A state agriculture department is equipping village hiring centres with spraying drones, so that smallholders can treat rice, cotton and pulses without walking through the spray with a knapsack. It needs a battery-electric multirotor sprayer that one trained operator can carry in a pickup, unfold at the field's edge, fill and fly. The machine must hold its height over the crop and sense obstacles ahead.

It works outdoors in heat, dust and dew, is splashed with pesticide and fertiliser, and is rinsed daily. Landing places are rough and stubbled. Centres have hand tools only, so damaged parts must be replaceable singly. The contract goes by tender to a sound middle-priced machine: price counts, but so do spares and days lost in the season.

The maker is a light-engineering firm with machining, sheet, tube and assembly shops. It buys in castings, forgings, mouldings, composites, rubber, prints, springs, electronics and finishing.

| Need | Target or limit |
|---|---|
| Production | 300 a year |
| Spray liquid carried | 10 litres, 10 kg |
| Take-off mass, tank full | under 25 kg, the operating class limit |
| Hover with full tank | 13 minutes |
| Spray rate | adjustable, up to 2.5 litres a minute |
| Treated width | at least 3 m |
| Width ready to fly | at most 2.2 m |
| Height | at most 650 mm |
| Width packed | at most 1.5 m, a pickup's bed |
| Clearance over stubble | 100 mm |
| Filling opening | at least 75 mm, for the centres' cans |
| Level landing, tank full | 1 m/s without lasting damage |
| Refill and fresh batteries | 3 minutes, one person, no tools |

---

**What the rotors must lift**

The liquid is 10 kg. I budget 15.6 kg for the dry machine, which already makes 25.6 kg, and metal structure tends to grow, so I size everything for 26 kg. That is 255 N of weight. The limits on width and hover time then decide the number of rotors.

With six 584 mm propellers, each hovers at 42.5 N. I estimate 3.55 kW in all, or 80 A at 44.4 V. Four of the same propellers would carry 64 N each. Hover power for a given weight rises as the root of the disc loading, so they would need 1.22 times as much, and 13 minutes would shrink to under 11. Eight at the same spacing would stretch to 2.4 m, over the limit. Six it is: motors on a 702 mm radius, also 702 mm from each other, leaving 118 mm between discs. The span is 2 × (702 + 292) = 1,988 mm.

Two six-cell 21 Ah packs in series feed them. In parallel they would send 160 A through the power board in hover. Thirteen minutes at 80 A takes 17.3 Ah of the 21. Common packs of this size weigh 4.6 kg the pair. I buy denser cells, about 260 Wh/kg, which bring the pair to 3.56 kg; they cost more, but the take-off mass needs every gram.

**Stacking liquid and batteries**

Packs behind the tank would be easy to reach, but 3.56 kg hung 0.3 m aft is a constant 10.5 N m that the rotors must trim. I put the packs under the hub and the tank directly below them. The bay is 163 mm between its posts and open at the rear, so both packs slide out backwards once their straps and plugs are undone. The machine stands 584 mm high to the top of the satellite antenna, and the lowest part between its skids, the tank's outlet elbow, is 133 mm above the ground.

The tank is rotationally moulded in HDPE with a 3 mm wall. At 300 a year a blow mould would not pay. The process gives rounded facets and lets me mould blind brass inserts into the wall, so no tank screw makes a leak path. The inserts stray by up to 0.7 mm, so the metal brackets on them have 5.5 mm holes for M4. The filler's bore is 84 mm. Four clamps hang the tank from the legs.

**Arms that fold past each other**

A drive with no current limit could pull 115 N. From the rotor to the mouth of the root sleeve is 536 mm, so the tube sees 62 N m. A 30 × 1 mm tube has a section modulus of 639 mm³, giving 96 MPa, where 6061-T6 yields at about 276. It bends some 3 mm in hover. Carbon tube of that size would save about 0.3 kg over six arms, but it costs more and sets up corrosion against aluminium sleeves wet with fertiliser. The model has aluminium; while the take-off mass is missed, that choice stays open.

Each arm folds 318 mm from the centre. Swung 120° about an upright pin, it would point almost straight at the next hinge. I lean the pin 15°, so the arm dips about 75 mm by the time it gets there; half a collar and half the pod's tube clamp need 41.

In flight the pin should not carry the load. At the fold 115 N × 384 mm is 44 N m, about 1.2 kN at the rim of a 38 mm face. A collar with a coarse 40 × 3 mm square thread draws the two faces together, so that faces and collar take it. Whether hand force clamps them hard enough to stay shut is not shown; preload and fatigue have to be worked out. An O-ring under the collar's lip brakes it against creeping. A slotted spring pin gives the unlocked joint an estimated 2 N m of friction against at most 0.9 from the arm's weight, enough to hold the arm where it is left. Fork and tongue are turned and milled from 7075.

At the root two clamps, 38 mm apart, hold each arm between the hub's 2 mm plates. The lower plate is 7075. The upper is 6061, soft enough for clinch nuts.

**Drives and propellers**

Hover at 4,150 rpm takes about 1.1 N m, against a motor rating of 1.4. At 6,000 rpm the torque rises with speed squared to 2.3, against a peak of 2.5. The motor turns the propeller directly, so there is no reducer. At 180 rpm per volt it gives 0.053 N m per ampere: 21 A in the phases hovering and 47 A at the peak. Each speed controller limits its supply to 40 A, about 88 N of thrust. Six of those make 528 N, twice the weight, as reserve for gusts.

I buy stator and magnet ring as a pair and turn the carrier and bell to suit. Two 10 × 22 × 6 mm bearings, 23.5 mm apart, carry the shaft. The pod is die cast: at 1,800 a year a die beats milling a thin cup with an integral tube clamp. It asks for draft and a parting plane through the tube's axis. A 3 mm aluminium floor closes it and takes the controller's heat through a pad.

The folding blades are moulded in glass-filled nylon, one mould for each hand. At 6,000 rpm a blade of about 41 g, centred 128 mm from the shaft, pulls 2.1 kN. A stainless post seated in the hub plate and the strap takes that in shear.

**Getting the liquid out**

Four 110° nozzles hang under the two side and two rear motors, their fans set across the line of flight. The outer pair is 1,404 mm apart, so the fans cover 3 m from about 0.6 m above the crop. Each passes about 0.59 litres a minute at 3 bar; 2.5 litres in all needs 3.4 bar. A bought 5 litre diaphragm pump with a 5 bar bypass should cover that. Each stalk has a rubber joint with 18 mm free to bend, so a snagged nozzle gives way before the pod does.

Hoses are 10 mm at the pump, 8 mm along the arms and 6 mm into the stalks. Inside each arm run a power pair and a signal lead, sleeved through the hinge, with a slack coil beyond it. The hinge's 18 mm bore lets the power plug through, so a drive's leads are drawn through the finished arm with the plug already on.

**Rough ground**

A 1 m/s landing at 26 kg brings 13 J while the rotors still carry the weight. Four 16 × 1 mm legs in 7075, splayed 19.5°, store about 20 J before they yield. In 6061 they would store 6 and stay bent. Foam sleeves on the skids take the first knock.

**Bought parts, assembly and service**

I also buy the packs, plugs, flight controller, two radars (one ahead, one down), flow meter, nozzles and hoses. Sheet parts are laser cut. The cover is vacuum formed and the radar bracket printed in nylon, as neither earns a hard mould at 300 a year.

Assembly starts on the lower plate with leg sockets, battery posts and power board. Finished arms are laid in their lower clamps and plugged in; deck, upper clamps, walls and top plate follow. Then come mast, cover, tray and legs, the fitted-out tank, the stalks and hoses, and last the propellers and packs. A failed drive is changed whole.

**Check against the brief**

- Production, 300 a year: the processes chosen suit it; the shops' hours per machine have to be worked out.
- Liquid, 10 litres: about 10.2 litres fit below the neck by estimate; to be tested.
- Take-off mass: **missed**. Even with the denser packs, the drawn pieces come to 14.9 kg and the leads and arm hoses to about 0.7, which makes 25.6 kg with the tank full; it may reach 26. Flown in the 25 kg class, the machine takes about 9.4 litres. The dry machine must come under 15 kg, so 0.6 to 1 kg has still to go. Carbon arm tubes would give 0.3; where the rest can come out of the structure has to be worked out. The packs' peak current and life have to be tested, and the machine has to be weighed with the screws, pawls and stiffening named below.
- Hover, 13 minutes: 83% of the charge on paper; to be tested, also with aged packs.
- Spray rate: 2.5 litres a minute needs 3.4 bar at the nozzles, within the pump's two ratings; its flow at that pressure is to be tested. The pump's speed adjusts the rate, read on the flow meter.
- Treated width: 3 m by geometry; to be tested in the rotors' wash.
- Width ready to fly: met, 1,988 mm.
- Height: met, 584 mm.
- Packed width: met, about 1.32 m even with a blade swung straight out.
- Stubble: met, 133 mm.
- Filling opening: met, 84 mm.
- Landing at 1 m/s: not shown. With all four sharing, the legs can store the 13 J, but only if the hub holds their tops against about 67 N m each. The 2 mm lower plate yields at about 0.34 N m per millimetre of width, so that takes 200 mm, and only some 70 lie between the arm clamps. It must be stiffened above the sockets. How far the tank clamped between the legs relieves it has to be worked out, and then the landing tested. One skid touching first would bend its legs; on rough ground that stays open, and the buyer has to be asked whether changing legs will do.
- Refill and packs in 3 minutes: no tools needed; the time is to be tested.
- Height over the crop and obstacles ahead: a radar for each; to be tested.
- Parts replaceable singly: met for drives and legs, which unbolt with hand tools. Blades change in pairs matched by mass, and a skid comes out once a glued foam sleeve is cut off. **Missed** for the arm tubes, which are bonded and riveted, so the root sleeve and hinge halves go with them. Flush screws must replace that glue and those rivets; their strength and play have to be worked out.
- Splash, dust and rinsing: to be tested.
- Heat: the temperatures of motors, controllers and packs in a full-tank hover have to be worked out and tested.
- Price: not costed; a unit cost is needed before the tender.

Weak spots: the collars are hand-tight with no pawl, so they belong on the pre-flight list. A loose one leaves the pin to carry the lift and could cost the arm in flight, so each needs a spring pawl that is lifted by hand. Its seat on the fork and its room beside the folded arms have to be worked out. Folded blades are held by friction only and want a holder on the road; they stand out sideways from the folded arm, with nothing beneath to tie them to, so its shape has to be worked out too. There is no main fuse, since a blown one would drop the aircraft. Each pack's own protection is therefore ordered for 250 A and 60 V: it has to cut off a short at the pair's full 50.4 V, yet carry the 240 A of six drives at their limit; both are to be tested. If a drive fails, the other rotors have the thrust to stay up, four at 64 N of their 88 with the opposite one idling, but with alternating spin they cannot fully hold heading. The flight controller is therefore set to land the machine by itself at once, which is to be tested.

The model that follows still lacks the last 0.6 to 1 kg of lightening, the flush screws in the arm tubes, the stiffer hub plate, the collars' pawls and the blade holders. All of them hold up its release: the first three for the brief, the others for the people near it.

design.py (build123d, millimetres) builds the pieces and their assembly, and ends with product, the parts list, where each made piece names the folder of its shop programs. Its other words: bodies: what moves as one, the first standing still; joins: how the copies of a body hold; joints: a tree, each at 0 in the pose drawn; stops: copies that meet at the end of a range; cables: drawn only; order: each copy with the way it comes from, and how far; show: about six seconds of the product at work; slings: cloth or cord fast to two bodies; carries: the load of its use; yearly: how many are made in a year; spec: the ratings, loads, sizes and flows of such a product; drives: what moves each axis; tools: tool points with their payload; balances: it walks, flies, swims or balances. Part 1 of 4:

FILE: design.py
"""Folding six-rotor crop sprayer with a 10 litre tank. The nose points to -y."""
import functools
import math

from build123d import *


UP = (Align.CENTER, Align.CENTER, Align.MIN)
DOWN = (Align.CENTER, Align.CENTER, Align.MAX)
SIDES = (1, -1)
M3_CLEAR, M4_CLEAR, M3_CORE, M4_CORE, CLINCH_HOLE = 3.4, 4.5, 2.5, 3.3, 4.2
sin = lambda a: math.sin(math.radians(a))
cos = lambda a: math.cos(math.radians(a))
tan = lambda a: math.tan(math.radians(a))
polar = lambda r, a, across=0: (r * cos(a) - across * sin(a), r * sin(a) + across * cos(a))
four = lambda x, y: [(x, y), (x, -y), (-x, -y), (-x, y)]

# ---- Layout
ARM_Z, ROTOR_R, FOLD_R = 466, 702, 318
ARM_ANGLES = range(0, 360, 60)
SPIN = (-1, 1, -1, 1, -1, 1)  # 1 is anticlockwise, seen from above
ROTOR_POSE = (-33, -39, 75, 44, 70, -19)
SPRAY_ARMS, SIDE_ARMS, REAR_ARMS, GREEN_ARMS, RED_ARMS = (0, 1, 2, 3), (0, 3), (1, 2), (0, 1, 5), (2, 3, 4)

# ---- Hub
PLATE_T, HUB_GAP, HUB_FLAT, HUB_CORNER = 2, 40, 135, 144
FLOOR_Z, ROOF_Z = ARM_Z - HUB_GAP / 2, ARM_Z + HUB_GAP / 2
UNDER_Z, OVER_Z = FLOOR_Z - PLATE_T, ROOF_Z + PLATE_T
CLAMP_RS, CLAMP_W, CLAMP_T, CLAMP_GAP, CLAMP_BOLT = (96, 134), 49, 8, 0.6, 21
CLAMP_BOLTS = [polar(r, a, s * CLAMP_BOLT) for a in ARM_ANGLES for r in CLAMP_RS for s in SIDES]
HATCH, HATCH_CORNER = (116, 144), 24
TOP_BREAK = 0.3  # the top plate's rim and hatch are chamfered on both faces, for hands and leads
WEEP_HOLES, WEEP_D = [(0, s * 100) for s in SIDES], 3  # they drain the hub and vent the barometer, in the packs' shelter
PANEL_W, PANEL_T, PANEL_H, PANEL_LIP, PANEL_LIP_W, PANEL_RELIEF = 104, 1.5, HUB_GAP, 16, 76, 2
PANEL_SCREWS = [(s * 28, 11 - HUB_FLAT) for s in SIDES]
PANEL_SEAL = (13, HUB_GAP - 0.4, 2.5)  # foam strips between the panel's ends and the clamps
WALL_ANGLES, WALL_AT, WALL_T, WALL_PLAY = (30, 90, 150, 210, 330), 129.2, 1.5, 0.1  # the hub's other five sides, from clamp to clamp
WALL_L = round(2 * (WALL_AT * tan(30) - CLAMP_W / 2 / cos(30) - WALL_PLAY), 1)
WALL_TAB, WALL_TAB_AT, WALL_SLOT = (10, 1.8), 12, (1.8, 10.4)
COVER, COVER_CORNER, COVER_T, COVER_WALL, COVER_H, COVER_DRAFT, COVER_SLOPE, COVER_ROUND = (136, 164), 22, 1.7, 16, 28, 5, 24, 5
COVER_RIM, COVER_EAR, COVER_SCREWS, COVER_HOLE, GASKET_T = 4, 6, four(75, 40), 3.8, 1
GROMMETS, GROMMET_HOLE = [(117, 36), (117, -36), (-117, 36)], 15
WHIPS, WHIP_HOLE, WHIP_DROP, WHIP_L, WHIP_LEAN, WHIP_SWING = [(93, -82), (-93, -82)], 6.5, 30, 112, 32, 32
MAST_Y, MAST_D, MAST_WALL, MAST_LEAN, MAST_BEND, MAST_ENDS, MAST_RUN, MAST_SCREW = -101, 6, 1, 20, 24, (12, 12), 45, 9
MAST_RISE = sum(MAST_ENDS) + 2 * MAST_BEND * sin(MAST_LEAN) + MAST_RUN * cos(MAST_LEAN)
MAST_REACH = 2 * MAST_BEND * (1 - cos(MAST_LEAN)) + MAST_RUN * sin(MAST_LEAN)
MAST_SEAT, HEAD_H = 1, 2
MAST_SCREWS = [(s * MAST_SCREW, MAST_Y) for s in SIDES]
LEAD_D, LEAD_AT, LEAD_HOLE, MAST_TIES = 3, (-18, -93), 10, (8, 37)  # the antenna's lead is tied behind the mast; its plug passes the hole
FOOT_OUT = [(13, 0), (13, 2.5), (12.5, 3), (5.5, 3), (5.5, 9), (4.5, 10)]
FOOT_IN = [(2, 0), (2, MAST_SEAT), (3.05, MAST_SEAT), (3.05, 9.6), (3.45, 10)]
HEAD_OUT = [(4.4, -12), (6.5, -2), (13, -0.5), (13, HEAD_H)]
HEAD_IN = [(3.45, -12), (3.05, -11.6), (3.05, 0), (2, 0), (2, HEAD_H)]

# ---- Boards and avionics
BOARD_T, POWER_BOARD_T, BOARD_FLAT, BOARD_CORNER, BOARD_SPACER, DECK_SPACER = 1.6, 2, 52, 56, 5, 14
BOARD_Z = FLOOR_Z + BOARD_SPACER
DECK_Z = BOARD_Z + POWER_BOARD_T + DECK_SPACER
BOARD_SCREWS, DECK, DECK_WINGS, TAPE_T = four(26, 15), (42, 125), (64, 46), 2  # the deck leaves the arms' plugs free from above
SOCKET_R, SMALL_SOCKET_R, SMALL_SOCKET_ANGLES, PACK_PADS = 44, 48, (330, 90), [polar(45, 30), polar(45, 150)]
PACK_HOLE, SOCKET_PINS, SMALL_PINS = 5.8, (7.2, 2.7), (5, 1.9)  # XT60 and XT30 pins: pitch and hole
AVIONICS = {"controller": ((0, 0), (40, 56, 15)), "power": ((0, 48), (40, 26, 12)), "receiver": ((0, -49), (36, 26, 12))}

# ---- Battery bay
POST_D, POST_L, POST_THREAD, POST_DRILL, POST_BREAK = 5, 81, 7, 10, 0.2
POSTS = [(s * x, y) for s in SIDES for x, y in ((17, -109), (61, -109), (84, -88), (84, -28), (84, 28), (84, 88))]
TRAY_Z, TRAY_X, TRAY_YS = UNDER_Z - POST_L - PLATE_T, 90, (-115, 125)
PACK, PACK_GAP, STRAP_W, STRAP_T = (78, 210, 66), 1, 20, 1.5
PACK_XS = [s * (PACK[0] + PACK_GAP) / 2 for s in SIDES]  # a strap runs fore and aft round each pack, through a slot in the tray at each end, and closes at the open rear
PLUG, PLUG_X, PLUG_YS, PLUG_Z, PLUG_GRIP = (17, 32), 19.5, (-15, 11, 31), 396, 0.05
MAIN_D, LINK_CLIPS = 8.5, (-60, 0, 60)  # 6 AWG leads; the one between the packs is clipped under the hub

# ---- Arms. Turned pieces are given as (radius, z) rows, outside and inside.
TUBE_D, TUBE_WALL = 30, 1  # 1
SLEEVE_R, SOCKET_BORE = 17.5, 15.05
ROOT_R, ROOT_L, ROOT_SEAT, ROOT_RIVET = CLAMP_RS[0] - CLAMP_T / 2, 74, 2, 62
ROOT_FLANGE = (-2.5, -0.1)  # behind the inner clamp: with the shoulder it keys the arm to the hub
ROOT_SHOULDER = CLAMP_RS[1] + CLAMP_T / 2 - ROOT_R
ROOT_OUT = [(18.5, ROOT_FLANGE[0]), (19, ROOT_FLANGE[0] + 0.5), (19, 51), (SLEEVE_R, 52.5), (SLEEVE_R, ROOT_L - 0.5), (17, ROOT_L)]
ROOT_WAIST = (SLEEVE_R, ROOT_FLANGE[1], ROOT_SHOULDER)
GRIP_D, GRIP_T, GRIP_SLIT, GRIP_SEAT = 28.6, 3, 1.2, 14  # a slit rubber plug, put round the leads and pressed into the arm's mouth last
ROOT_MOUTH = [(GRIP_SEAT + 0.5, ROOT_FLANGE[0]), (GRIP_SEAT, ROOT_FLANGE[0] + 0.5), (GRIP_SEAT, ROOT_FLANGE[0] + GRIP_T), (13, ROOT_FLANGE[0] + GRIP_T)]
ROOT_IN = [*ROOT_MOUTH, (13, ROOT_SEAT), (SOCKET_BORE, ROOT_SEAT), (SOCKET_BORE, ROOT_L - 0.5), (15.55, ROOT_L)]
DOWEL_D, DOWEL_L, DOWEL_SEAT, DOWEL_HOLE = 3, 6, 2.98, 3.05  # two dowels hold each rotor upright: root sleeve to outer clamp, pod to tube
CROSS_HEAD, SINK_D, RIVET_HOLE = 17.2, 6.6, 3.3  # countersunk blind rivets: their heads lie under the sleeve's skin, so that the collar slides over them
FOLD_LEAN, FOLD_ANGLE, PIN_OFFSET = 15, 120, 13.5
# The pin is a slotted spring pin, 5.4 across when free. It presses on the lug's eye with 3.3 kN and brakes the fold with about 2 N m; the arm's weight turns it with 0.9 at most.
PIN_D, PIN_L, PIN_WALL, PIN_GRIP, PIN_SPOT = 5, 18, 1, 0.06, 7
KNUCKLE_R, KNUCKLE_BLEND, LUG_W, LUG_PLAY, LUG_TOP, POCKET_DEEP, POCKET_SIDE = 4.5, 3.2, 10, 0.2, PIN_L / 2, 6.4, 5
THREAD_R, THREAD_PITCH, THREAD_GROOVE, FLANGE_R, FLANGE_L, CABLE_BORE, COLLAR_TURNS = 20, 3, 1.6, 19, 9, 9, 9  # a coarse square thread, 40 x 3
BORE_FLARE = 0.6  # no sharp edge meets the leads at the joint faces
FORK_L, FORK_SEAT, FORK_RIVET, FORK_THREAD, THREAD_ROOT = 70, -30, -44, (-11, -1), 19.1
THREAD_CHAMFER = 1  # both ends of both threads are chamfered to below the root, so that no thin fin is left where they run out
FORK_OUT = [(17, -FORK_L), (SLEEVE_R, 0.5 - FORK_L), (SLEEVE_R, FORK_THREAD[0]), (THREAD_R - THREAD_CHAMFER, FORK_THREAD[0]), (THREAD_R, FORK_THREAD[0] + THREAD_CHAMFER),
            (THREAD_R, FORK_THREAD[1] - THREAD_CHAMFER), (FLANGE_R, FORK_THREAD[1]), (FLANGE_R, KNUCKLE_R)]
FORK_IN = [(15.55, -FORK_L), (SOCKET_BORE, 0.5 - FORK_L), (SOCKET_BORE, FORK_SEAT), (14, FORK_SEAT), (14, -18), (CABLE_BORE, -13), (CABLE_BORE, -2 * BORE_FLARE), (CABLE_BORE + BORE_FLARE, -0.2), (CABLE_BORE + BORE_FLARE, KNUCKLE_R)]
FORK_GROOVE = -15.25  # so timed that the pin's spot faces leave a stout tooth on both sides
COLLAR_GROOVE = FORK_GROOVE + THREAD_GROOVE  # drawn tight: the flanks bear
TONGUE_L, TONGUE_SEAT, TONGUE_RIVET, RING_GROOVE = 50, 15, 27, (16.5, 12.1, 14.3)
TONGUE_OUT = [(FLANGE_R, -KNUCKLE_R), (FLANGE_R, FLANGE_L), (SLEEVE_R, FLANGE_L), (SLEEVE_R, TONGUE_L - 1), (17, TONGUE_L)]
TONGUE_IN = [(CABLE_BORE + BORE_FLARE, -KNUCKLE_R), (CABLE_BORE + BORE_FLARE, 0.2), (CABLE_BORE, 2 * BORE_FLARE), (CABLE_BORE, 10.5), (13.5, TONGUE_SEAT), (SOCKET_BORE, TONGUE_SEAT), (SOCKET_BORE, TONGUE_L - 0.5), (15.55, TONGUE_L)]
COLLAR_CREST, COLLAR_ROOT, COLLAR_RELIEF, FLUTES, FLUTE_D, FLUTE_DEEP = 19.25, 20.15, (20.25, -2, 2), 18, 6, 1.2
COLLAR_OUT = [(21.7, -10), (23, -7.5), (23, 11), (21, 15)]
COLLAR_IN = [(COLLAR_CREST + THREAD_CHAMFER, -10), (COLLAR_CREST, THREAD_CHAMFER - 10), (COLLAR_CREST, FLANGE_L),
             (18.1, FLANGE_L), (17.7, FLANGE_L + 1.3), (17.7, 14.7), (18, 15)]  # the lip rides onto the O-ring at 17 degrees, and the ring brakes the whole last turn
TUBE_END = 48  # from the outer tube's end to the rotor's axis
INNER_FROM, INNER_TO, OUTER_FROM, OUTER_TO = ROOT_R + ROOT_SEAT, FOLD_R + FORK_SEAT, FOLD_R + TONGUE_SEAT, ROTOR_R - TUBE_END
CROSS_RS = (ROOT_R + ROOT_RIVET, FOLD_R + FORK_RIVET, FOLD_R + TONGUE_RIVET)
WIRE_D, WIRE_Y, WIRE_Z, SIGNAL_D, SIGNAL_Z = 3.6, 2.4, -1.5, 2.5, 2.6  # the power pair and the signal lead in an arm
BRAID_D, BRAID_RS = 11, (280, 356)  # a braided sleeve keeps the leads together and off the hinge's edges
SLACK_R, SLACK_RS, SLACK_TURNS = 11, (368, 596), 2  # 33 more lead is pushed into the arm than its run, and settles against the tube's wall; folding takes up 28

# ---- Motor pods: z from the arm's axis, the hub toward -x
POD_R, POD_WALL, POD_RIM, POD_TOP, POD_DECK, POD_SPLIT, OUTER_DRAFT, INNER_DRAFT = 39, 2, -10, 13, 2.5, 0.3, 1.5, 3
NECK_END, NECK_R, NECK_BORE, CAP_END = -92, 18, 10.5, -39.6
NECK_OUT = [(NECK_END, NECK_R), (-TUBE_END + 1, NECK_R), (-39, 12.8), (-35, 12.8)]
NECK_IN = [(NECK_END - 1, TUBE_D / 2), (-TUBE_END, TUBE_D / 2), (-42, NECK_BORE), (-30, NECK_BORE - 0.5)]
BULKHEAD, GLAND_HOLE, GLAND_D = (-40, -35), 13, 13.8  # the pod's wall is closed toward the tube; the leads pass a rubber gland
POD_NECK_IN = [*NECK_IN[:-1], (BULKHEAD[0] - 0.6, NECK_BORE - 0.5), (BULKHEAD[0], 0)]
POD_GASKET, POD_GASKET_GAP = (77, 72.4, 1), 0.8  # the floor stops on the screws' bosses, with its gasket squeezed by a fifth
EAR_X, EAR, EAR_H, CAP_EAR_H = -72, (35, 51), 6.5, 4.5
POD_CLAMP_SCREWS = [(EAR_X + x, y) for x, y in four(12, 21.5)]
FLOOR_SCREWS, FLOOR_BOSS, FLOOR_THREAD, FLOOR_DRILL = [polar(33, a) for a in (0, 120, 240)], 6, 6, 9
CARRIER_SCREWS, CARRIER_HOLE = [polar(17.5, a) for a in range(45, 360, 90)], 26.2
PHASE_HOLES, PHASE_HOLE = [polar(24.5, a) for a in (-30, 0, 30)], 6
POD_FLOOR_D, POD_FLOOR_T, POD_TAIL = 77, 3, (-39, 28)
BELLY_Z = POD_RIM - POD_FLOOR_T
ESC_D, ESC_PAD, ESC_POWER, ESC_SIGNAL, ESC_LAMP = 68, (36, 40, 2.5), (-23, 4), (-20.2, -18), (-18.4, 13.6)  # the pad lies between the solder joints
ESC_SCREWS, ESC_THREAD, ESC_DRILL, ESC_NOTCH = [polar(30, a) for a in (50, 205, 310)], 7.5, 10, (8, 5)  # notches for the floor's bosses and the lamp's lead
ESC_Z, ESC_HOLES = POD_RIM + ESC_PAD[2], (2.8, 2.5)
ESC_TOP = ESC_Z + BOARD_T
LAMP_X, LAMP, LAMP_H, LAMP_WALL, LAMP_EAR, LAMP_EAR_T, LAMP_LEDGE = -28.5, (19, 26), 10.5, 1.5, 16.8, 2.5, 3.6
LAMP_BOARD, LAMP_WIRE, LAMP_WIRE_HOLE = (15, 22), (-31.5, 8.5), 4

# ---- Motors
STATOR_D, STATOR_BORE, STATOR_Z, STATOR_H, SLOTS, POLES, END_TURNS = 62, 30, 21, 18, 24, 28, 2.5
BEARING, BEARING_ZS, SHIM_T = (10, 22, 6), (12, 35.5), 1
CARRIER_OUT = [(12.6, 11), (13, 11.4), (13, POD_TOP), (20.5, POD_TOP), (20.5, STATOR_Z), (14.97, STATOR_Z), (14.97, 41), (14.47, 41.5)]
SEAT_R = (BEARING[1] - 0.01) / 2  # 22 M7 for the 6900 bearings
CARRIER_IN = [(11.4, 11), (SEAT_R, 11.4), (SEAT_R, 18), (9.5, 18), (9.5, 35.5), (SEAT_R, 35.5), (SEAT_R, 41.1), (11.4, 41.5)]
BELL_R, BELL_UNDER, BELL_BOSS, BELL_SEAM, MAGNET_Z, MAGNET_H = 38, 42.5, 48, (37.5, 40.4, 42.4), 20, 20
VENTS, VENT_D, VENT_R = 8, 25, 42  # windows in the seam: the posts between them fan air in under the skirt and up through the stator
BELL_OUT = [(37.6, 14.5), (BELL_R, 14.9), (BELL_R, 44), (37, 45), (16, 45), (16, 47.5), (15.5, BELL_BOSS)]
BELL_IN = [(36.4, 14.5), (36, 14.9), (36, MAGNET_Z + MAGNET_H), (34.5, MAGNET_Z + MAGNET_H), (34.5, BELL_UNDER), (5.3, BELL_UNDER), (5, 42.8), (5, 47.6), (5.4, BELL_BOSS)]
SHAFT_OUT = [(4.5, 8), (4.995, 8.8), (4.995, 42), (5.02, 42.6), (5.02, BELL_BOSS), (6.97, BELL_BOSS), (6.97, 51), (6.47, 51.5)]
SHAFT_BORE, SHAFT_GROOVE = 5, (4, 9.85, 10.9)  # for a DIN 6799 clip, size 8; it leaves 0.1 of end play, which the shims set
SPACER_L = BEARING_ZS[1] - BEARING_ZS[0] - BEARING[2]
SPACER_OUT, SPACER_IN = [(6.2, 0), (6.5, 0.3), (6.5, SPACER_L - 0.3), (6.2, SPACER_L)], [(5.1, 0), (5.1, SPACER_L)]
HUB_SCREWS = [polar(11.5, a) for a in range(45, 360, 90)]

# ---- Propellers, 23 x 8.8 inch
PIVOT_R, BLADE_HUB_T, BLADE_HUB_D, PILOT_D, LOBE_D, STRAP_PLATE_T, WASHER_T = 24, 4, 32, 14, 17, 2.5, 1
WAVE_GAP = 0.7  # the bolt clamps the bush; two wave washers in series, each pressing from 0.5 to 0.9, give the blade its friction
HUB_TOP = BELL_BOSS + BLADE_HUB_T
# A blade pulls 2.1 kN at 6000 rpm: 57 MPa at the edge of its eye and 27 hovering, where the moist nylon bears 105. Blades are paired by mass, and each rotor is balanced.
ROOT_T, EYE_D, EYE_HOLE, EYE_TAIL, EYE_TAPER, BLADE_L, CONING, BLADE_LAND, BLADE_SWING = 8, 27, 8.15, 15, 15, 268, 13, 0.9, 105
EYE_T, EYE_BOSS, GATE_FLAT = 6, 14, 0.3  # a boss under the washers gives the hole the root's full length
BLADE_Z = HUB_TOP + WAVE_GAP + WASHER_T + ROOT_T / 2
STRAP_Z = BLADE_Z + ROOT_T / 2 + WASHER_T + WAVE_GAP
BLADE_ROWS = [  # from the pivot: station, chord, leading edge, pitch angle, thickness
    (11, 18.5, 9.2, 0, 5.8), (23, 23, 10.5, 5, 5.5), (38, 36, 14, 15, 4.7), (58, 51, 18, 19, 4.3), (88, 54, 19, 17, 4.1),
    (130, 48, 17, 13, 3.7), (178, 39, 14, 10, 3.2), (222, 29, 10, 8, 2.5), (250, 20, 5, 7, 1.9), (BLADE_L, 9, -1, 7, 1.4)]
AEROFOIL = [(0, 0), (0.04, 0.47), (0.15, 0.85), (0.33, 1), (0.55, 0.86), (0.8, 0.46), (1, 0)]  # share of the chord, share of the thickness
BUSH_L, BUSH_SEAT, BUSH_SPIGOT, BUSH_THREAD = round(STRAP_Z - BELL_BOSS, 2), 8, 6, 12  # the bush is seated in hub and strap and takes the blade's pull; the bolt only holds the strap down
BUSH_TOP = BUSH_L + STRAP_PLATE_T - 0.3
BUSH_OUT = [(5.2, -1.2), (5.5, -0.9), (5.5, 0), (4.02, 0), (4.02, BLADE_HUB_T - 0.5), (3.97, BLADE_HUB_T), (3.97, BUSH_L - 0.2), (3.77, BUSH_L), (2.98, BUSH_L), (2.98, BUSH_TOP - 0.3), (2.68, BUSH_TOP)]

# ---- Nozzle stalks
STALK_D, STALK_WALL, STALK_TOP, STALK_L, JOINT_D, JOINT_L, MOUNT_T = 15, 1, -52, 73, 19, 46, 7
JOINT_BORE, JOINT_CLIP_ZS = 14, (-28.5, -63)  # stretched over bead and tube and clipped at both ends, with 18 free to bend
STALK_END = STALK_TOP - STALK_L
STALK_SCREWS = [polar(12.6, a) for a in range(45, 360, 90)]
MOUNT_OUT = [(6.6, -21), (7.6, -19), (7.6, -MOUNT_T), (15.5, -MOUNT_T), (16, 0.5 - MOUNT_T), (16, 0)]
MOUNT_WAIST = (7.1, -17, -MOUNT_T)
MOUNT_IN = [(5, -21), (5, 0)]
HOSE_SLOT, HOSE_SLOT_Z, STALK_SLIT = (7, 17), -83, (2, 10)
TAIL_BEND, TAIL_ANGLE, TAIL_Z, TAIL_RUN = 25, 50, -100, 36
TIE_RS, TEE_R, HOSE_D, HOSE_BORE = (405, 578), 203, 8, 5
RISERS = {1: [(16, -60, 159), (98, -48, 203), (158, -32, 268), (146, -12, 335), (140, -4, 390)], -1: [(-128, -56, 178), (-151, -44, 217), (-160, -22, 268), (-150, -10, 335), (-144, -4, 395)]}
HOSE_Z = -(TUBE_D + HOSE_D) / 2

# ---- Landing gear
LEG_D, LEG_WALL = 16, 1
LEG_BORE, LEG_Y, SPLAY, SKID_X, SKID_L, PAD_D, PAD_L = 16.1, 58, 19.5, 258, 424, 35, 143
SKID_Z = PAD_D / 2
LEG_REACH = (UNDER_Z - SKID_Z) / cos(SPLAY)
LEG_TOP_X = SKID_X - LEG_REACH * sin(SPLAY)
BOSS_R, BOSS_FLATS, LEG_SOCKET_L, LEG_SOCKET_SEAT, LEG_SOCKET_BOLT, LEG_LUG, LEG_LUG_Z = 10.5, 20, 36, 10, 22, 24, -2
LEG_SCREWS = [(0, 0), (-17.5, 5), (-17.5, -5)]
TEE_NECK, TEE_H, TEE_SEAT, TEE_BOLT = 12, 27, 10, 19
LEG_L = LEG_REACH - TEE_SEAT - LEG_SOCKET_SEAT
LEG_TIES, LOOM_D, PUMP_LEAD_D = (334, 350), 10, 2.5  # the leads to pump and radars are tied to the right-hand legs

# ---- Tank. Facets are given by three corners of the right-hand side.
TANK_WALL, TANK_ROUND, TANK_HALF, BELT_Z, FLANK, TANK_TOP = 3, 9, 150, 286, 28, 358
NOSE_Y, NOSE_R, NOSE_Z, NOSE_SLOPE, FRONT_Y, SUMP_Z, KEEL_SLOPE, KEEL_FROM = -195, 60, 345, 8, -156, 180, 7, (-15, 204)
keel_z = lambda y: KEEL_FROM[1] + (y - KEEL_FROM[0]) * tan(KEEL_SLOPE)
TANK_SIDE = [(-275, 313), (FRONT_Y, 284), (FRONT_Y, 222), (-135, SUMP_Z), (-52, SUMP_Z), KEEL_FROM, (166, keel_z(166)), (192, 295), (176, TANK_TOP),
             (NOSE_Y + (TANK_TOP - NOSE_Z) / tan(NOSE_SLOPE), TANK_TOP), (-275, NOSE_Z + (-275 - NOSE_Y) * tan(NOSE_SLOPE))]
TANK_FACETS = [
    [(TANK_HALF, -85, BELT_Z), (TANK_HALF, 85, BELT_Z), (TANK_HALF - 64 * tan(FLANK), 0, BELT_Z + 64)],  # flank
    [(117, -85, 347), (117, 85, 347), (85, 0, TANK_TOP)],  # shoulder
    [(TANK_HALF, -85, 268), (TANK_HALF, 85, 268), (56, 0, 212)],  # underside
    [(TANK_HALF, -88, 280), (64, -190, 326), (68, -146, 237)],  # front cheek
    [(143, -96, 290), (64, -190, 326), (114, -96, 350)],  # front brow
    [(TANK_HALF, -66, 270), (68, -146, 242), (68, -80, 217)],  # front chin
    [(TANK_HALF, 90, 280), (70, 190, 300), (70, 174, 237)],  # rear cheek
    [(143, 98, 290), (70, 190, 310), (114, 98, 350)]]  # rear brow
KEEL = [(-37, 170), (37, 170), (74, 275), (-74, 275)]
RIB_X, RIB_YS, RIB_L, RIB_R, RIB_DEEP = 104, (-54, 54), 36, 28, 3  # shallow flutes stiffen the underside
TANK_INSERT_D, TANK_INSERT_L, TANK_INSERT_RIM, TANK_INSERT_THREAD = 8, 9, 0.8, (0.8, -7.7)  # blind, and moulded in: the wall closes round their waists, which keeps them captive, and runs on unbroken behind them
TANK_CLEAR = 5.5  # the moulded-in inserts stray by up to 0.7, so what is screwed to them has wide holes
FRAME_CLEAR = 5.2  # a little less in the nylon radar bracket, to leave the screw heads a seat
BRACKET_Z, BRACKET_H, BRACKET_R, BRACKET_PAD, BRACKET_W, BRACKET_SCREW, BRACKET_EAR, BRACKET_PINCH, BRACKET_SLIT, BRACKET_BLEND = 303, 20, 11, 3.5, 45, 17.5, (17, 10), 13.5, 1.2, 3.2
BRACKET_X = SKID_X - (BRACKET_Z - SKID_Z) * tan(SPLAY)
BRACKET_REACH = round((BRACKET_X - TANK_HALF) * cos(FLANK) + (BRACKET_Z - BELT_Z) * sin(FLANK) - TANK_INSERT_RIM, 2)
FILLER_HOLE, FILLER_THREAD, FILLER_PITCH, FILLER_TOP, CAP_SEAL_T, CAP_TOP, CAP_R, SCALLOPS, SCALLOP_D, SCALLOP_DEEP = 90, 96, 2, 25, 2, 30, 54, 10, 32, 2
FILLER_OUT = [(44.3, -4), (44.9, -3), (44.9, 0), (51, 0), (51, 10), (48, 10), (48, 22.6), (46.6, FILLER_TOP - 1), (45.4, FILLER_TOP - 1), (44.8, FILLER_TOP)]
FILLER_IN = [(42, -4), (42, FILLER_TOP - 1), (43.4, FILLER_TOP - 1), (44, FILLER_TOP)]  # the rim is a bead 0.8 wide, which a hand can press into the seal
TETHER_Z, TETHER_PILOT, TETHER_DEEP, NECK_ANGLES = 5, 2.2, 7.5, (0, 90, 270)  # three screws in the neck's flange; the front one holds the tether
FILLER_RELIEF, CAP_RELIEF, CAP_THREAD = (46.5, 10, 13), (48.2, 23, 26.7), (11, 23)
CAP_OUT = [(53, 11), (CAP_R, 12), (CAP_R, 27.5), (51.5, CAP_TOP), (8, CAP_TOP), (8, 32), (7, 33)]
CAP_IN = [(48.5, 11), (48, 11.5), (48, 23), (47, 23), (47, 26.7), (2, 26.7), (2, 33)]
OUTLET_Y, OUTLET_HOLE, OUTLET_THREAD, OUTLET_PITCH, OUTLET_L, STRAINER_T, PORT_THREAD = -90, 24, 30, 2, 16, 1.5, 12
OUTLET_OUT = [(13.6, -OUTLET_L), (15, 1.4 - OUTLET_L), (15, -3), (20, -3), (20, 0), (11.9, 0), (11.9, 2), (11.4, 2.5)]
OUTLET_IN = [(9.5, -OUTLET_L), (9.5, 2.5)]
OUTLET_RELIEF, DRAIN_RELIEF, DRAIN_THREAD = (13.5, -6, -3), (15.2, -17.3, -14), (-14, -5)
DRAIN_OUT = [(17.5, -24), (19, -22.5), (19, -5.5), (18.5, -5)]
DRAIN_IN = [(6, -24), (6, -17.3), (14, -17.3), (14, -14), (15, -14), (15, -5.4), (15.4, -5)]
DRAIN_FLUTES, DRAIN_FLUTE_DEEP, ELBOW_Z, ELBOW_TURN = 12, 1, 140, 12
RADAR, RADAR_FLANGE, RADAR_EARS, RADAR_Z, GROUND_RADAR_Y = (55, 58, 14), 2.5, four(31.5, 21), 203, -161
FRAME_W, FRAME_T, FRAME_FOOT, FRAME_FOOT_Z, FRAME_TOP, FRAME_BOSS = 76, 3, (-190, -112), 168, 240, 5
FRAME_SCREWS, FRAME_FEET, SPARE_INSERTS = [(s * 32, 234) for s in SIDES], [(s * 24, -120) for s in SIDES], [(s * 24, 263) for s in SIDES]
PUMP_Y, PUMP_AXIS, PUMP_FEET, PORT_Y, PORT_Z, LINE_X, METER_Y, MAIN_TEE_Y = 60, -30, [(x, 30 + y) for x, y in four(31, 18)], -25, -42, -66, -74, -128
CRADLE_T, CRADLE_W, CRADLE_YS, CRADLE_SIDE, CRADLE_SIDE_YS, CRADLE_BACK, CRADLE_SLOTS = 1.5, 88, (-54, 72), 24, (-18, 34), 38, (-8, 8, 24)
CRADLE_BACK_W, CRADLE_BACK_HOLE, CRADLE_SLOT, CRADLE_SLOT_Z = 76, (31, 31), (13, 7), 15
FLOAT_AT, FLOAT_HOLE, FLOAT_BUSH_BORE, FLOAT_LIP = (-110, 202), 16, 12, 0.9


def half_section(*rows):
    """The section of a turned piece: its outside upward, then its inside downward."""
    outside, inside = rows if len(rows) == 2 else (rows[0], [(0, rows[0][0][1]), (0, rows[0][-1][1])])
    return Plane.XZ * Face(Wire.make_polygon([*outside, *inside[::-1]]))


def band(r0, z0, z1, r1):
    """The section of a ring groove from radius r0 to r1."""
    return half_section([(r1, z0), (r1, z1)], [(r0, z0), (r0, z1)])


def cut_corners(size, corner):
    with BuildSketch() as s:
        Rectangle(*size)
        chamfer(s.vertices(), corner)
    return s.sketch


def hexagon(flat, corner, turn, radius):
    """A hexagon, its flats facing turn + 60 k degrees, with its corners cut back."""
    with BuildSketch() as s:
        RegularPolygon(flat, 6, major_radius=False, rotation=turn + 30)
        RegularPolygon(corner, 6, major_radius=False, rotation=turn, mode=Mode.INTERSECT)
        fillet(s.vertices(), radius)
    return s.sketch


# ==== Where things stand
ALONG = Rot(0, 90, 0)  # lays a turned piece along +x
OVER = Rot(180, 0, 0)
ARMS = [Pos(0, 0, ARM_Z) * Rot(0, 0, a) for a in ARM_ANGLES]
HINGES = [arm * Pos(FOLD_R, 0, 0) * Rot(-FOLD_LEAN, 0, 0) * ALONG for arm in ARMS]
PODS = [arm * Pos(ROTOR_R, 0, 0) for arm in ARMS]
ROTORS = [pod * Rot(0, 0, pose - a) for pod, pose, a in zip(PODS, ROTOR_POSE, ARM_ANGLES)]
PIVOTS = [rotor * Rot(0, 0, a) * Pos(PIVOT_R, 0, 0) for rotor in ROTORS for a in (0, 180)]
STALKS = [PODS[i] for i in SPRAY_ARMS]
CORNERS = [(0, -LEG_Y), (0, LEG_Y), (180, -LEG_Y), (180, LEG_Y)]  # right front, right rear, left rear, left front
LEGS = [Rot(0, 0, a) * Pos(SKID_X, y, SKID_Z) * Rot(0, -SPLAY, 0) for a, y in CORNERS]
LEG_TOPS = [Rot(0, 0, a) * Pos(LEG_TOP_X, y, UNDER_Z) for a, y in CORNERS]
SKIDS = [Rot(0, 0, a) * Pos(SKID_X, 0, SKID_Z) * Rot(0, -SPLAY, 0) * Rot(90, 0, 0) for a in (0, 180)]
BRACKETS = [Rot(0, 0, a) * Pos(BRACKET_X, y, BRACKET_Z) * Rot(0, -FLANK, 0) for a, y in CORNERS]
FILLER = Pos(0, NOSE_Y, NOSE_Z) * Rot(NOSE_SLOPE, 0, 0)
OUTLET = Pos(0, OUTLET_Y, SUMP_Z)
NECK_SCREWS = [Rot(0, 0, a) * Pos(0, -FILLER_OUT[3][0], TETHER_Z) * Rot(90, 0, 0) for a in NECK_ANGLES]
PUMP = Pos(0, PUMP_Y, keel_z(PUMP_Y)) * Rot(KEEL_SLOPE, 0, 0)
FORWARD = Rot(90, 0, 0)  # turns +z to -y
KEEL_LEAN = math.degrees(math.atan2(KEEL[2][0] - KEEL[1][0], KEEL[2][1] - KEEL[1][1]))
FLOAT = Pos(-KEEL[1][0] - (FLOAT_AT[1] - KEEL[1][1]) * tan(KEEL_LEAN), *FLOAT_AT) * Rot(0, -90 - KEEL_LEAN, 0)
FLANK_INSERTS = [b * Pos(-BRACKET_REACH - TANK_INSERT_RIM, s * BRACKET_SCREW, 0) * ALONG for b in BRACKETS for s in SIDES]
FRAME_INSERTS = [Pos(x, FRONT_Y, z) * FORWARD for x, z in FRAME_SCREWS] + [Pos(x, y, SUMP_Z) * OVER for x, y in FRAME_FEET]
PUMP_INSERTS = [PUMP * Pos(x, y, 0) * OVER for x, y in PUMP_FEET]
TANK_INSERTS = FLANK_INSERTS + FRAME_INSERTS + PUMP_INSERTS + [Pos(x, FRONT_Y, z) * FORWARD for x, z in SPARE_INSERTS]
FRAME_Y = FRONT_Y - TANK_INSERT_RIM
RADARS = [Pos(0, FRAME_Y - FRAME_T - FRAME_BOSS, RADAR_Z) * FORWARD, Pos(0, GROUND_RADAR_Y, FRAME_FOOT_Z) * OVER]
BOARD_TOP = BOARD_Z + POWER_BOARD_T
ARM_SOCKETS = [Rot(0, 0, a) * Pos(SOCKET_R, 0, BOARD_TOP) for a in ARM_ANGLES]
SMALL_SOCKETS = [Rot(0, 0, a) * Pos(SMALL_SOCKET_R, 0, BOARD_TOP) for a in SMALL_SOCKET_ANGLES]
PLUG_UP = (PLUG_Z - SKID_Z) / cos(SPLAY)
PACK_PLUGS = [LEGS[1] * Pos(0, 0, PLUG_UP), LEGS[2] * Pos(0, 0, PLUG_UP) * OVER]
PLUG_PINCH = Pos(-BRACKET_PINCH, BRACKET_EAR[1] / 2, 0) * Rot(-90, 0, 0)
MAST = Pos(0, MAST_Y, OVER_Z + MAST_SEAT)
MAST_TOP = MAST * Pos(0, -MAST_REACH, MAST_RISE)
MAST_SLANT = MAST * Pos(0, -MAST_BEND * (1 - cos(MAST_LEAN)), MAST_ENDS[0] + MAST_BEND * sin(MAST_LEAN)) * Rot(MAST_LEAN, 0, 0)
TAIL_X, TAIL_TOP = -TAIL_BEND * (1 - cos(TAIL_ANGLE)), TAIL_Z + TAIL_BEND * sin(TAIL_ANGLE)
REDUCER = Pos(TAIL_X, 0, TAIL_TOP) * Rot(0, -TAIL_ANGLE, 0) * Pos(0, 0, TAIL_RUN)
TEE_D = 13
ARM_TEES = [ARMS[i] * Pos(TEE_R, 0, -(TUBE_D + TEE_D) / 2) * Rot(a, 0, 0) for i, a in zip(SIDE_ARMS, (0, 180))]
ELBOW = OUTLET * Pos(0, 0, DRAIN_OUT[0][1]) * Rot(0, 0, ELBOW_TURN)
ELBOW_DROP = SUMP_Z + DRAIN_OUT[0][1] - ELBOW_Z
MAIN_TEE = PUMP * Pos(LINE_X, MAIN_TEE_Y, PORT_Z)
at = lambda place, x=0, y=0, z=0: (place * Pos(x, y, z)).position
way = lambda place, x=0, y=0, z=1: at(place, x, y, z) - at(place)


# ==== Hub
def wall_slots():
    with BuildSketch() as s:
        with Locations(*[Rot(0, 0, a) * Pos(WALL_AT + WALL_T / 2, side * WALL_TAB_AT) for a in WALL_ANGLES for side in SIDES]):
            Rectangle(*WALL_SLOT)
    return s.sketch


def make_bottom_plate():
    with BuildPart() as p:
        with BuildSketch():
            add(hexagon(HUB_FLAT, HUB_CORNER, 30, 4))
            with Locations(*CLAMP_BOLTS, *POSTS, *BOARD_SCREWS, *PANEL_SCREWS):
                Circle(M3_CLEAR / 2, mode=Mode.SUBTRACT)
            with Locations(*[tuple(at(top, x, y))[:2] for top in LEG_TOPS for x, y in LEG_SCREWS]):
                Circle(M4_CLEAR / 2, mode=Mode.SUBTRACT)
            with Locations(*GROMMETS):
                Circle(GROMMET_HOLE / 2, mode=Mode.SUBTRACT)
            with Locations(*WHIPS):
                Circle(WHIP_HOLE / 2, mode=Mode.SUBTRACT)
            with Locations(*WEEP_HOLES):
                Circle(WEEP_D / 2, mode=Mode.SUBTRACT)
            add(wall_slots(), mode=Mode.SUBTRACT)
        extrude(amount=PLATE_T)
    return p.part


def top_outline():
    with BuildSketch() as s:
        add(hexagon(HUB_FLAT, HUB_CORNER, 30, 4))
        add(cut_corners(HATCH, HATCH_CORNER), mode=Mode.SUBTRACT)
        fillet(s.faces()[0].inner_wires()[0].vertices(), 8)
    return s.sketch


def top_holes():
    with BuildSketch() as s:
        with Locations(*CLAMP_BOLTS, *PANEL_SCREWS):
            Circle(M3_CLEAR / 2)
        with Locations(*COVER_SCREWS, *MAST_SCREWS):
            Circle(CLINCH_HOLE / 2)
        with Locations(LEAD_AT):
            Circle(LEAD_HOLE / 2)
        add(wall_slots())
    return s.sketch


def make_top_plate():
    with BuildPart() as p:
        extrude(top_outline(), PLATE_T)
        chamfer(p.edges().filter_by(Plane.XY), TOP_BREAK)
        extrude(top_holes(), PLATE_T, mode=Mode.SUBTRACT)
    return p.part


def make_hub_wall():
    with BuildPart() as p:
        with BuildSketch():
            Rectangle(WALL_L, HUB_GAP - WALL_PLAY)
            with GridLocations(2 * WALL_TAB_AT, 0, 2, 1):
                RectangleRounded(WALL_TAB[0], HUB_GAP + 2 * WALL_TAB[1], 0.8)
        extrude(amount=WALL_T)
    return p.part


def make_arm_clamp():
    with BuildPart() as p:
        with BuildSketch():
            with Locations((0, (HUB_GAP + CLAMP_GAP) / 4)):
                Rectangle(CLAMP_W, (HUB_GAP - CLAMP_GAP) / 2)
            Circle(SLEEVE_R, mode=Mode.SUBTRACT)
        extrude(amount=CLAMP_T / 2, both=True)
        with Locations(*[Pos(s * CLAMP_BOLT, HUB_GAP / 2, 0) * Rot(-90, 0, 0) for s in SIDES]):
            Hole(M3_CLEAR / 2)
        with Locations(Pos(0, HUB_GAP / 2, 0) * Rot(-90, 0, 0)):
            Hole(DOWEL_HOLE / 2)
    return p.part


def make_name_panel():
    """A channel between the plates; its web lies on z = 0 and its lips rise along z."""
    with BuildPart() as p:
        with BuildSketch(Plane.YZ) as s:
            with Locations((0, PANEL_LIP)):
                RectangleRounded(PANEL_H, 2 * PANEL_LIP, 2 * PANEL_T)
                RectangleRounded(PANEL_H - 2 * PANEL_T, 2 * (PANEL_LIP - PANEL_T), PANEL_T, mode=Mode.SUBTRACT)
            Rectangle(PANEL_H, PANEL_LIP, align=(Align.CENTER, Align.MIN), mode=Mode.INTERSECT)
        extrude(amount=PANEL_LIP_W / 2, both=True)
        with BuildSketch():
            RectangleRounded(PANEL_W, PANEL_H - 0.4, 1.5)
            Rectangle(PANEL_LIP_W + 2 * PANEL_RELIEF, PANEL_H, mode=Mode.SUBTRACT)
            Rectangle(PANEL_LIP_W + 2 * PANEL_RELIEF, PANEL_H - 5 * PANEL_T)
        extrude(amount=PANEL_T)
        with Locations(*[Pos(x, 0, y + HUB_FLAT) * FORWARD for x, y in PANEL_SCREWS]):
            Cylinder(CLINCH_HOLE / 2, PANEL_H + 2, mode=Mode.SUBTRACT)
    return p.part


def cover_rim():
    with BuildSketch() as s:
        add(cut_corners([v + 2 * COVER_RIM for v in COVER], COVER_CORNER + 2 * COVER_RIM * tan(22.5)))
        with Locations(*[(0, y) for x, y in COVER_SCREWS[:2]]):
            SlotCenterToCenter(2 * COVER_SCREWS[0][0], 2 * COVER_EAR)
        fillet(s.vertices().filter_by(lambda v: abs(v.X) < COVER_SCREWS[0][0] - 1), 2.2)
    return s.sketch


def cover_crown(depth=0):
    """The cover's outer form, or the room at that depth under it: eight upright walls and a faceted roof, all edges round."""
    diagonal = (sum(COVER) / 2 - COVER_CORNER) * cos(45)
    with BuildPart() as p:
        with Locations((0, 0, COVER_H - COVER_ROUND)):
            Box(300, 300, COVER_H + 10, align=DOWN)
        for a, reach in zip(range(0, 360, 45), (COVER[0] / 2, diagonal, COVER[1] / 2, diagonal) * 2):
            knee = Rot(0, 0, a) * Pos(reach - COVER_WALL * tan(COVER_DRAFT), 0, COVER_WALL)
            for slope in (90 - COVER_DRAFT, COVER_SLOPE):
                split(bisect_by=Plane(knee * Rot(0, slope, 0)).offset(-COVER_ROUND), keep=Keep.BOTTOM)
        offset(amount=COVER_ROUND - depth, kind=Kind.ARC)
    return p.part


def make_cover():
    with BuildPart() as p:
        extrude(cover_rim(), COVER_T)
        add(cover_crown())
        add(cover_crown(COVER_T), mode=Mode.SUBTRACT)
        split(bisect_by=Plane.XY)
        with Locations(*COVER_SCREWS):
            Hole(COVER_HOLE / 2)
    return p.part


def make_cover_gasket():
    with BuildPart() as p:
        with BuildSketch():
            add(cover_rim())
            add(cut_corners([v - 2 * COVER_RIM for v in COVER], COVER_CORNER), mode=Mode.SUBTRACT)
            with Locations(*COVER_SCREWS):
                Circle(M3_CLEAR / 2, mode=Mode.SUBTRACT)
        extrude(amount=GASKET_T)
    return p.part


def make_battery_post():
    with BuildPart() as p:
        with BuildSketch():
            Circle(POST_D / 2)
        extrude(amount=POST_L)
        chamfer(p.edges().filter_by(GeomType.CIRCLE), POST_BREAK)
        with Locations(Pos(0, 0, POST_L), OVER):
            CounterBoreHole(M3_CORE / 2, 1.5, POST_THREAD, POST_DRILL)
    return p.part


def make_battery_tray():
    with BuildPart() as p:
        with BuildSketch() as s:
            with Locations((0, sum(TRAY_YS) / 2)):
                Rectangle(2 * TRAY_X, TRAY_YS[1] - TRAY_YS[0])
            chamfer(s.vertices(), 22)
            fillet(s.vertices(), 5)
            with Locations(*POSTS):
                Circle(M3_CLEAR / 2, mode=Mode.SUBTRACT)
            with Locations(*[(x, side * (PACK[1] + STRAP_T) / 2) for x in PACK_XS for side in SIDES]):
                SlotOverall(STRAP_W + 1, 3.5, mode=Mode.SUBTRACT)
            with GridLocations(76, 25, 2, 8):
                SlotOverall(60, 17, mode=Mode.SUBTRACT)
        extrude(amount=PLATE_T)
    return p.part


def make_avionics_deck():
    with BuildPart() as p:
        with BuildSketch():
            RectangleRounded(*DECK, 4)
            RectangleRounded(*DECK_WINGS, 4)
            with Locations(*BOARD_SCREWS):
                Circle(M3_CLEAR / 2, mode=Mode.SUBTRACT)
        extrude(amount=PLATE_T)
    return p.part


def make_power_board():
    with BuildPart() as p:
        with BuildSketch():
            add(hexagon(BOARD_FLAT, BOARD_CORNER, 0, 2))
            with Locations(*BOARD_SCREWS):
                Circle(1.6, mode=Mode.SUBTRACT)
            with Locations(*PACK_PADS):
                Circle(PACK_HOLE / 2, mode=Mode.SUBTRACT)
            with PolarLocations(SOCKET_R, 6), GridLocations(0, SOCKET_PINS[0], 1, 2):
                Circle(SOCKET_PINS[1] / 2, mode=Mode.SUBTRACT)
            with Locations(*[polar(SMALL_SOCKET_R, a, s * SMALL_PINS[0] / 2) for a in SMALL_SOCKET_ANGLES for s in SIDES]):
                Circle(SMALL_PINS[1] / 2, mode=Mode.SUBTRACT)
        extrude(amount=POWER_BOARD_T)
    return p.part


def make_mast_foot():
    with BuildPart() as p:
        revolve(half_section(FOOT_OUT, FOOT_IN), Axis.Z)
        with GridLocations(2 * MAST_SCREW, 0, 2, 1):
            Hole(M3_CLEAR / 2)
    return p.part


def mast_path(below=0, above=0):
    """The mast's centre line, run on at its ends."""
    with BuildLine(Plane.YZ) as path:
        Line((0, -below), (0, MAST_ENDS[0]))
        lean = JernArc((0, MAST_ENDS[0]), (0, 1), MAST_BEND, MAST_LEAN)
        run = PolarLine(lean @ 1, MAST_RUN, 90 + MAST_LEAN)
        back = JernArc(run @ 1, run % 1, MAST_BEND, -MAST_LEAN)
        PolarLine(back @ 1, MAST_ENDS[1] + above, 90)
    return path.wire()


def make_mast():
    with BuildPart() as p:
        with BuildSketch():
            Circle(MAST_D / 2)
            Circle(MAST_D / 2 - MAST_WALL, mode=Mode.SUBTRACT)
        sweep(path=mast_path())
    return p.part


def make_mast_head():
    with BuildPart() as p:
        revolve(half_section(HEAD_OUT, HEAD_IN), Axis.Z)
    return p.part


# ==== Arms
def cross_seats(z, turn=0):
    """The two countersunk holes of a sleeve, each at its skin."""
    return [Pos(0, 0, z) * Rot(0, 0, turn + a) * Pos(0, SLEEVE_R, 0) * Rot(-90, 0, 0) for a in (0, 180)]


ROOT_DOWEL = Pos(SLEEVE_R, 0, CLAMP_RS[1] - ROOT_R) * ALONG


def make_root_sleeve():
    with BuildPart() as p:
        revolve(half_section(ROOT_OUT, ROOT_IN), Axis.Z)
        revolve(band(*ROOT_WAIST, HUB_GAP / 2), Axis.Z, mode=Mode.SUBTRACT)
        with Locations(*cross_seats(ROOT_RIVET)):
            CounterSinkHole(RIVET_HOLE / 2, SINK_D / 2, 5, 90)
        with Locations(ROOT_DOWEL):
            Hole(DOWEL_SEAT / 2, 5)
    return p.part


def tube(d, wall, length, holes=(), size=M3_CLEAR):
    """A tube along z with cross holes, each (z, turn from the y axis)."""
    with BuildPart() as p:
        with BuildSketch():
            Circle(d / 2)
            Circle(d / 2 - wall, mode=Mode.SUBTRACT)
        extrude(amount=length)
        for z, turn in holes:
            with Locations(Pos(0, 0, z) * Rot(0, 0, turn) * FORWARD):
                Cylinder(size / 2, d + 2, mode=Mode.SUBTRACT)
    return p.part

INNER_HOLES, OUTER_HOLES = [(r - INNER_FROM, 0) for r in CROSS_RS[:2]], [(CROSS_RS[2] - OUTER_FROM, 0)]
INNER_DOWEL, OUTER_DOWEL = Pos(TUBE_D / 2, 0, CLAMP_RS[1] - INNER_FROM) * ALONG, Pos(-TUBE_D / 2, 0, ROTOR_R + EAR_X - OUTER_FROM) * Rot(0, -90, 0)


def arm_tube(length, holes, dowel):
    with BuildPart() as p:
        add(tube(TUBE_D, TUBE_WALL, length, holes, RIVET_HOLE))
        with Locations(dowel):
            Hole(DOWEL_HOLE / 2, 3)
    return p.part


def make_inner_tube():
    return arm_tube(INNER_TO - INNER_FROM, INNER_HOLES, INNER_DOWEL)


def make_outer_tube():
    return arm_tube(OUTER_TO - OUTER_FROM, OUTER_HOLES, OUTER_DOWEL)


def make_cable_grip():
    with BuildPart() as p:
        with BuildSketch():
            Circle(GRIP_D / 2)
            with Locations((-WIRE_Z, 0)):
                SlotCenterToCenter(2 * WIRE_Y, WIRE_D, rotation=90, mode=Mode.SUBTRACT)
            with Locations((-SIGNAL_Z, 0)):
                Circle(SIGNAL_D / 2, mode=Mode.SUBTRACT)
                Rectangle(GRIP_D, GRIP_SLIT, align=(Align.MIN, Align.CENTER), mode=Mode.SUBTRACT)
        extrude(amount=GRIP_T)
    return p.part


def knuckle_waste(side):
    """What is cut from a hinge half, seen along its pin: all beyond the joint face, the knuckle and the stop face. The fork is side 1, the tongue -1."""
    lean = FOLD_ANGLE / 2
    with BuildSketch(Plane.YZ) as s:
        Polygon((-25, 0), (PIN_OFFSET, 0), (PIN_OFFSET + 20 * cos(lean), -side * 20 * sin(lean)), (30, side * 10), (-25, side * 10), align=None)
        with Locations((PIN_OFFSET, 0)):
            Circle(KNUCKLE_R, mode=Mode.SUBTRACT)
        fillet(s.vertices().filter_by(lambda v: math.hypot(v.X - PIN_OFFSET, v.Y) < KNUCKLE_R + 0.1 and (v.X < PIN_OFFSET or abs(v.Y) > 1)), KNUCKLE_BLEND)
    return s.sketch


def thread_turns(r0, r1, middle, count):
    """Turns of the collar thread's groove between two radii, upward from the one that crosses +x at the height middle."""
    groove = band(r0, -THREAD_GROOVE / 2, THREAD_GROOVE / 2, r1)
    turn = Solid.sweep(groove, Edge.make_helix(THREAD_PITCH, THREAD_PITCH, r0), is_frenet=True)
    return [Pos(0, 0, middle + k * THREAD_PITCH) * turn for k in range(count)]


def make_hinge_fork():
    with BuildPart() as p:
        revolve(half_section(FORK_OUT, FORK_IN), Axis.Z)
        for turn in thread_turns(THREAD_ROOT, THREAD_R + 0.3, FORK_GROOVE, 5):
            add(turn, mode=Mode.SUBTRACT)
        extrude(knuckle_waste(1), 25, both=True, mode=Mode.SUBTRACT)
        with Locations((0, POCKET_SIDE + 10, -POCKET_DEEP)):
            Box(LUG_W + LUG_PLAY, 20, 20, align=UP, mode=Mode.SUBTRACT)
        with Locations(*[Pos(s * LUG_TOP, PIN_OFFSET, 0) * Rot(0, s * 90, 0) for s in SIDES]):
            Cylinder(PIN_SPOT / 2, 10, align=UP, mode=Mode.SUBTRACT)
        with Locations(Pos(0, PIN_OFFSET, 0) * ALONG):
            Cylinder(PIN_D / 2, 40, mode=Mode.SUBTRACT)
        with Locations(*cross_seats(FORK_RIVET, FOLD_LEAN)):
            CounterSinkHole(RIVET_HOLE / 2, SINK_D / 2, 5, 90)
    return p.part


def make_hinge_tongue():
    with BuildPart() as p:
        revolve(half_section(TONGUE_OUT, TONGUE_IN), Axis.Z)
        revolve(band(*RING_GROOVE, SLEEVE_R + 1), Axis.Z, mode=Mode.SUBTRACT)
        extrude(knuckle_waste(-1), 25, both=True, mode=Mode.SUBTRACT)
        with Locations(*[(s * (LUG_W / 2 + 10), POCKET_SIDE + 10, POCKET_DEEP) for s in SIDES]):
            Box(20, 20, 20, align=DOWN, mode=Mode.SUBTRACT)
        with Locations(Pos(0, PIN_OFFSET, 0) * ALONG):
            Cylinder(PIN_D / 2, 40, mode=Mode.SUBTRACT)
        with Locations(*cross_seats(TONGUE_RIVET, FOLD_LEAN)):
            CounterSinkHole(RIVET_HOLE / 2, SINK_D / 2, 5, 90)
    return p.part


def make_lock_collar():
    with BuildPart() as p:
        revolve(half_section(COLLAR_OUT, COLLAR_IN), Axis.Z)
        r, z0, z1 = COLLAR_RELIEF
        revolve(half_section([(r - THREAD_CHAMFER, z0 - THREAD_CHAMFER), (r, z0), (r, z1)]), Axis.Z, mode=Mode.SUBTRACT)
        for turn in thread_turns(FLANGE_R, COLLAR_ROOT, COLLAR_GROOVE + THREAD_PITCH / 2, 4):
            add(turn.rotate(Axis.Z, 180), mode=Mode.SUBTRACT)
        with PolarLocations(COLLAR_OUT[1][0] - FLUTE_DEEP + FLUTE_D / 2, FLUTES):
            Hole(FLUTE_D / 2)
    return p.part


# ==== Pods and lamps
def neck_section(rows):
    return Face(Wire.make_polygon([(rows[0][0], 0), *rows, *([(rows[-1][0], 0)] if rows[-1][1] else [])]))


def saddle(ear_height):
    """Half of the tube clamp with its ears, still solid, above the split."""
    with BuildPart() as p:
        revolve(neck_section(NECK_OUT), Axis.X, 180)
        with BuildSketch(Plane.XY.offset(POD_SPLIT)):
            with Locations((EAR_X, 0)):
                RectangleRounded(*EAR, 4)
        extrude(amount=ear_height, taper=OUTER_DRAFT)
        fillet(p.edges().filter_by(Axis.X).filter_by(lambda e: abs(math.hypot(e.center().Y, e.center().Z) - NECK_R) < 0.01 and abs(e.center().Z - POD_SPLIT - ear_height) < 0.01), 0.8)
        split(bisect_by=Plane.XY.offset(POD_SPLIT))
        split(bisect_by=Plane((NECK_END, 0, POD_SPLIT), z_dir=(cos(OUTER_DRAFT), 0, -sin(OUTER_DRAFT))))
    return p.part
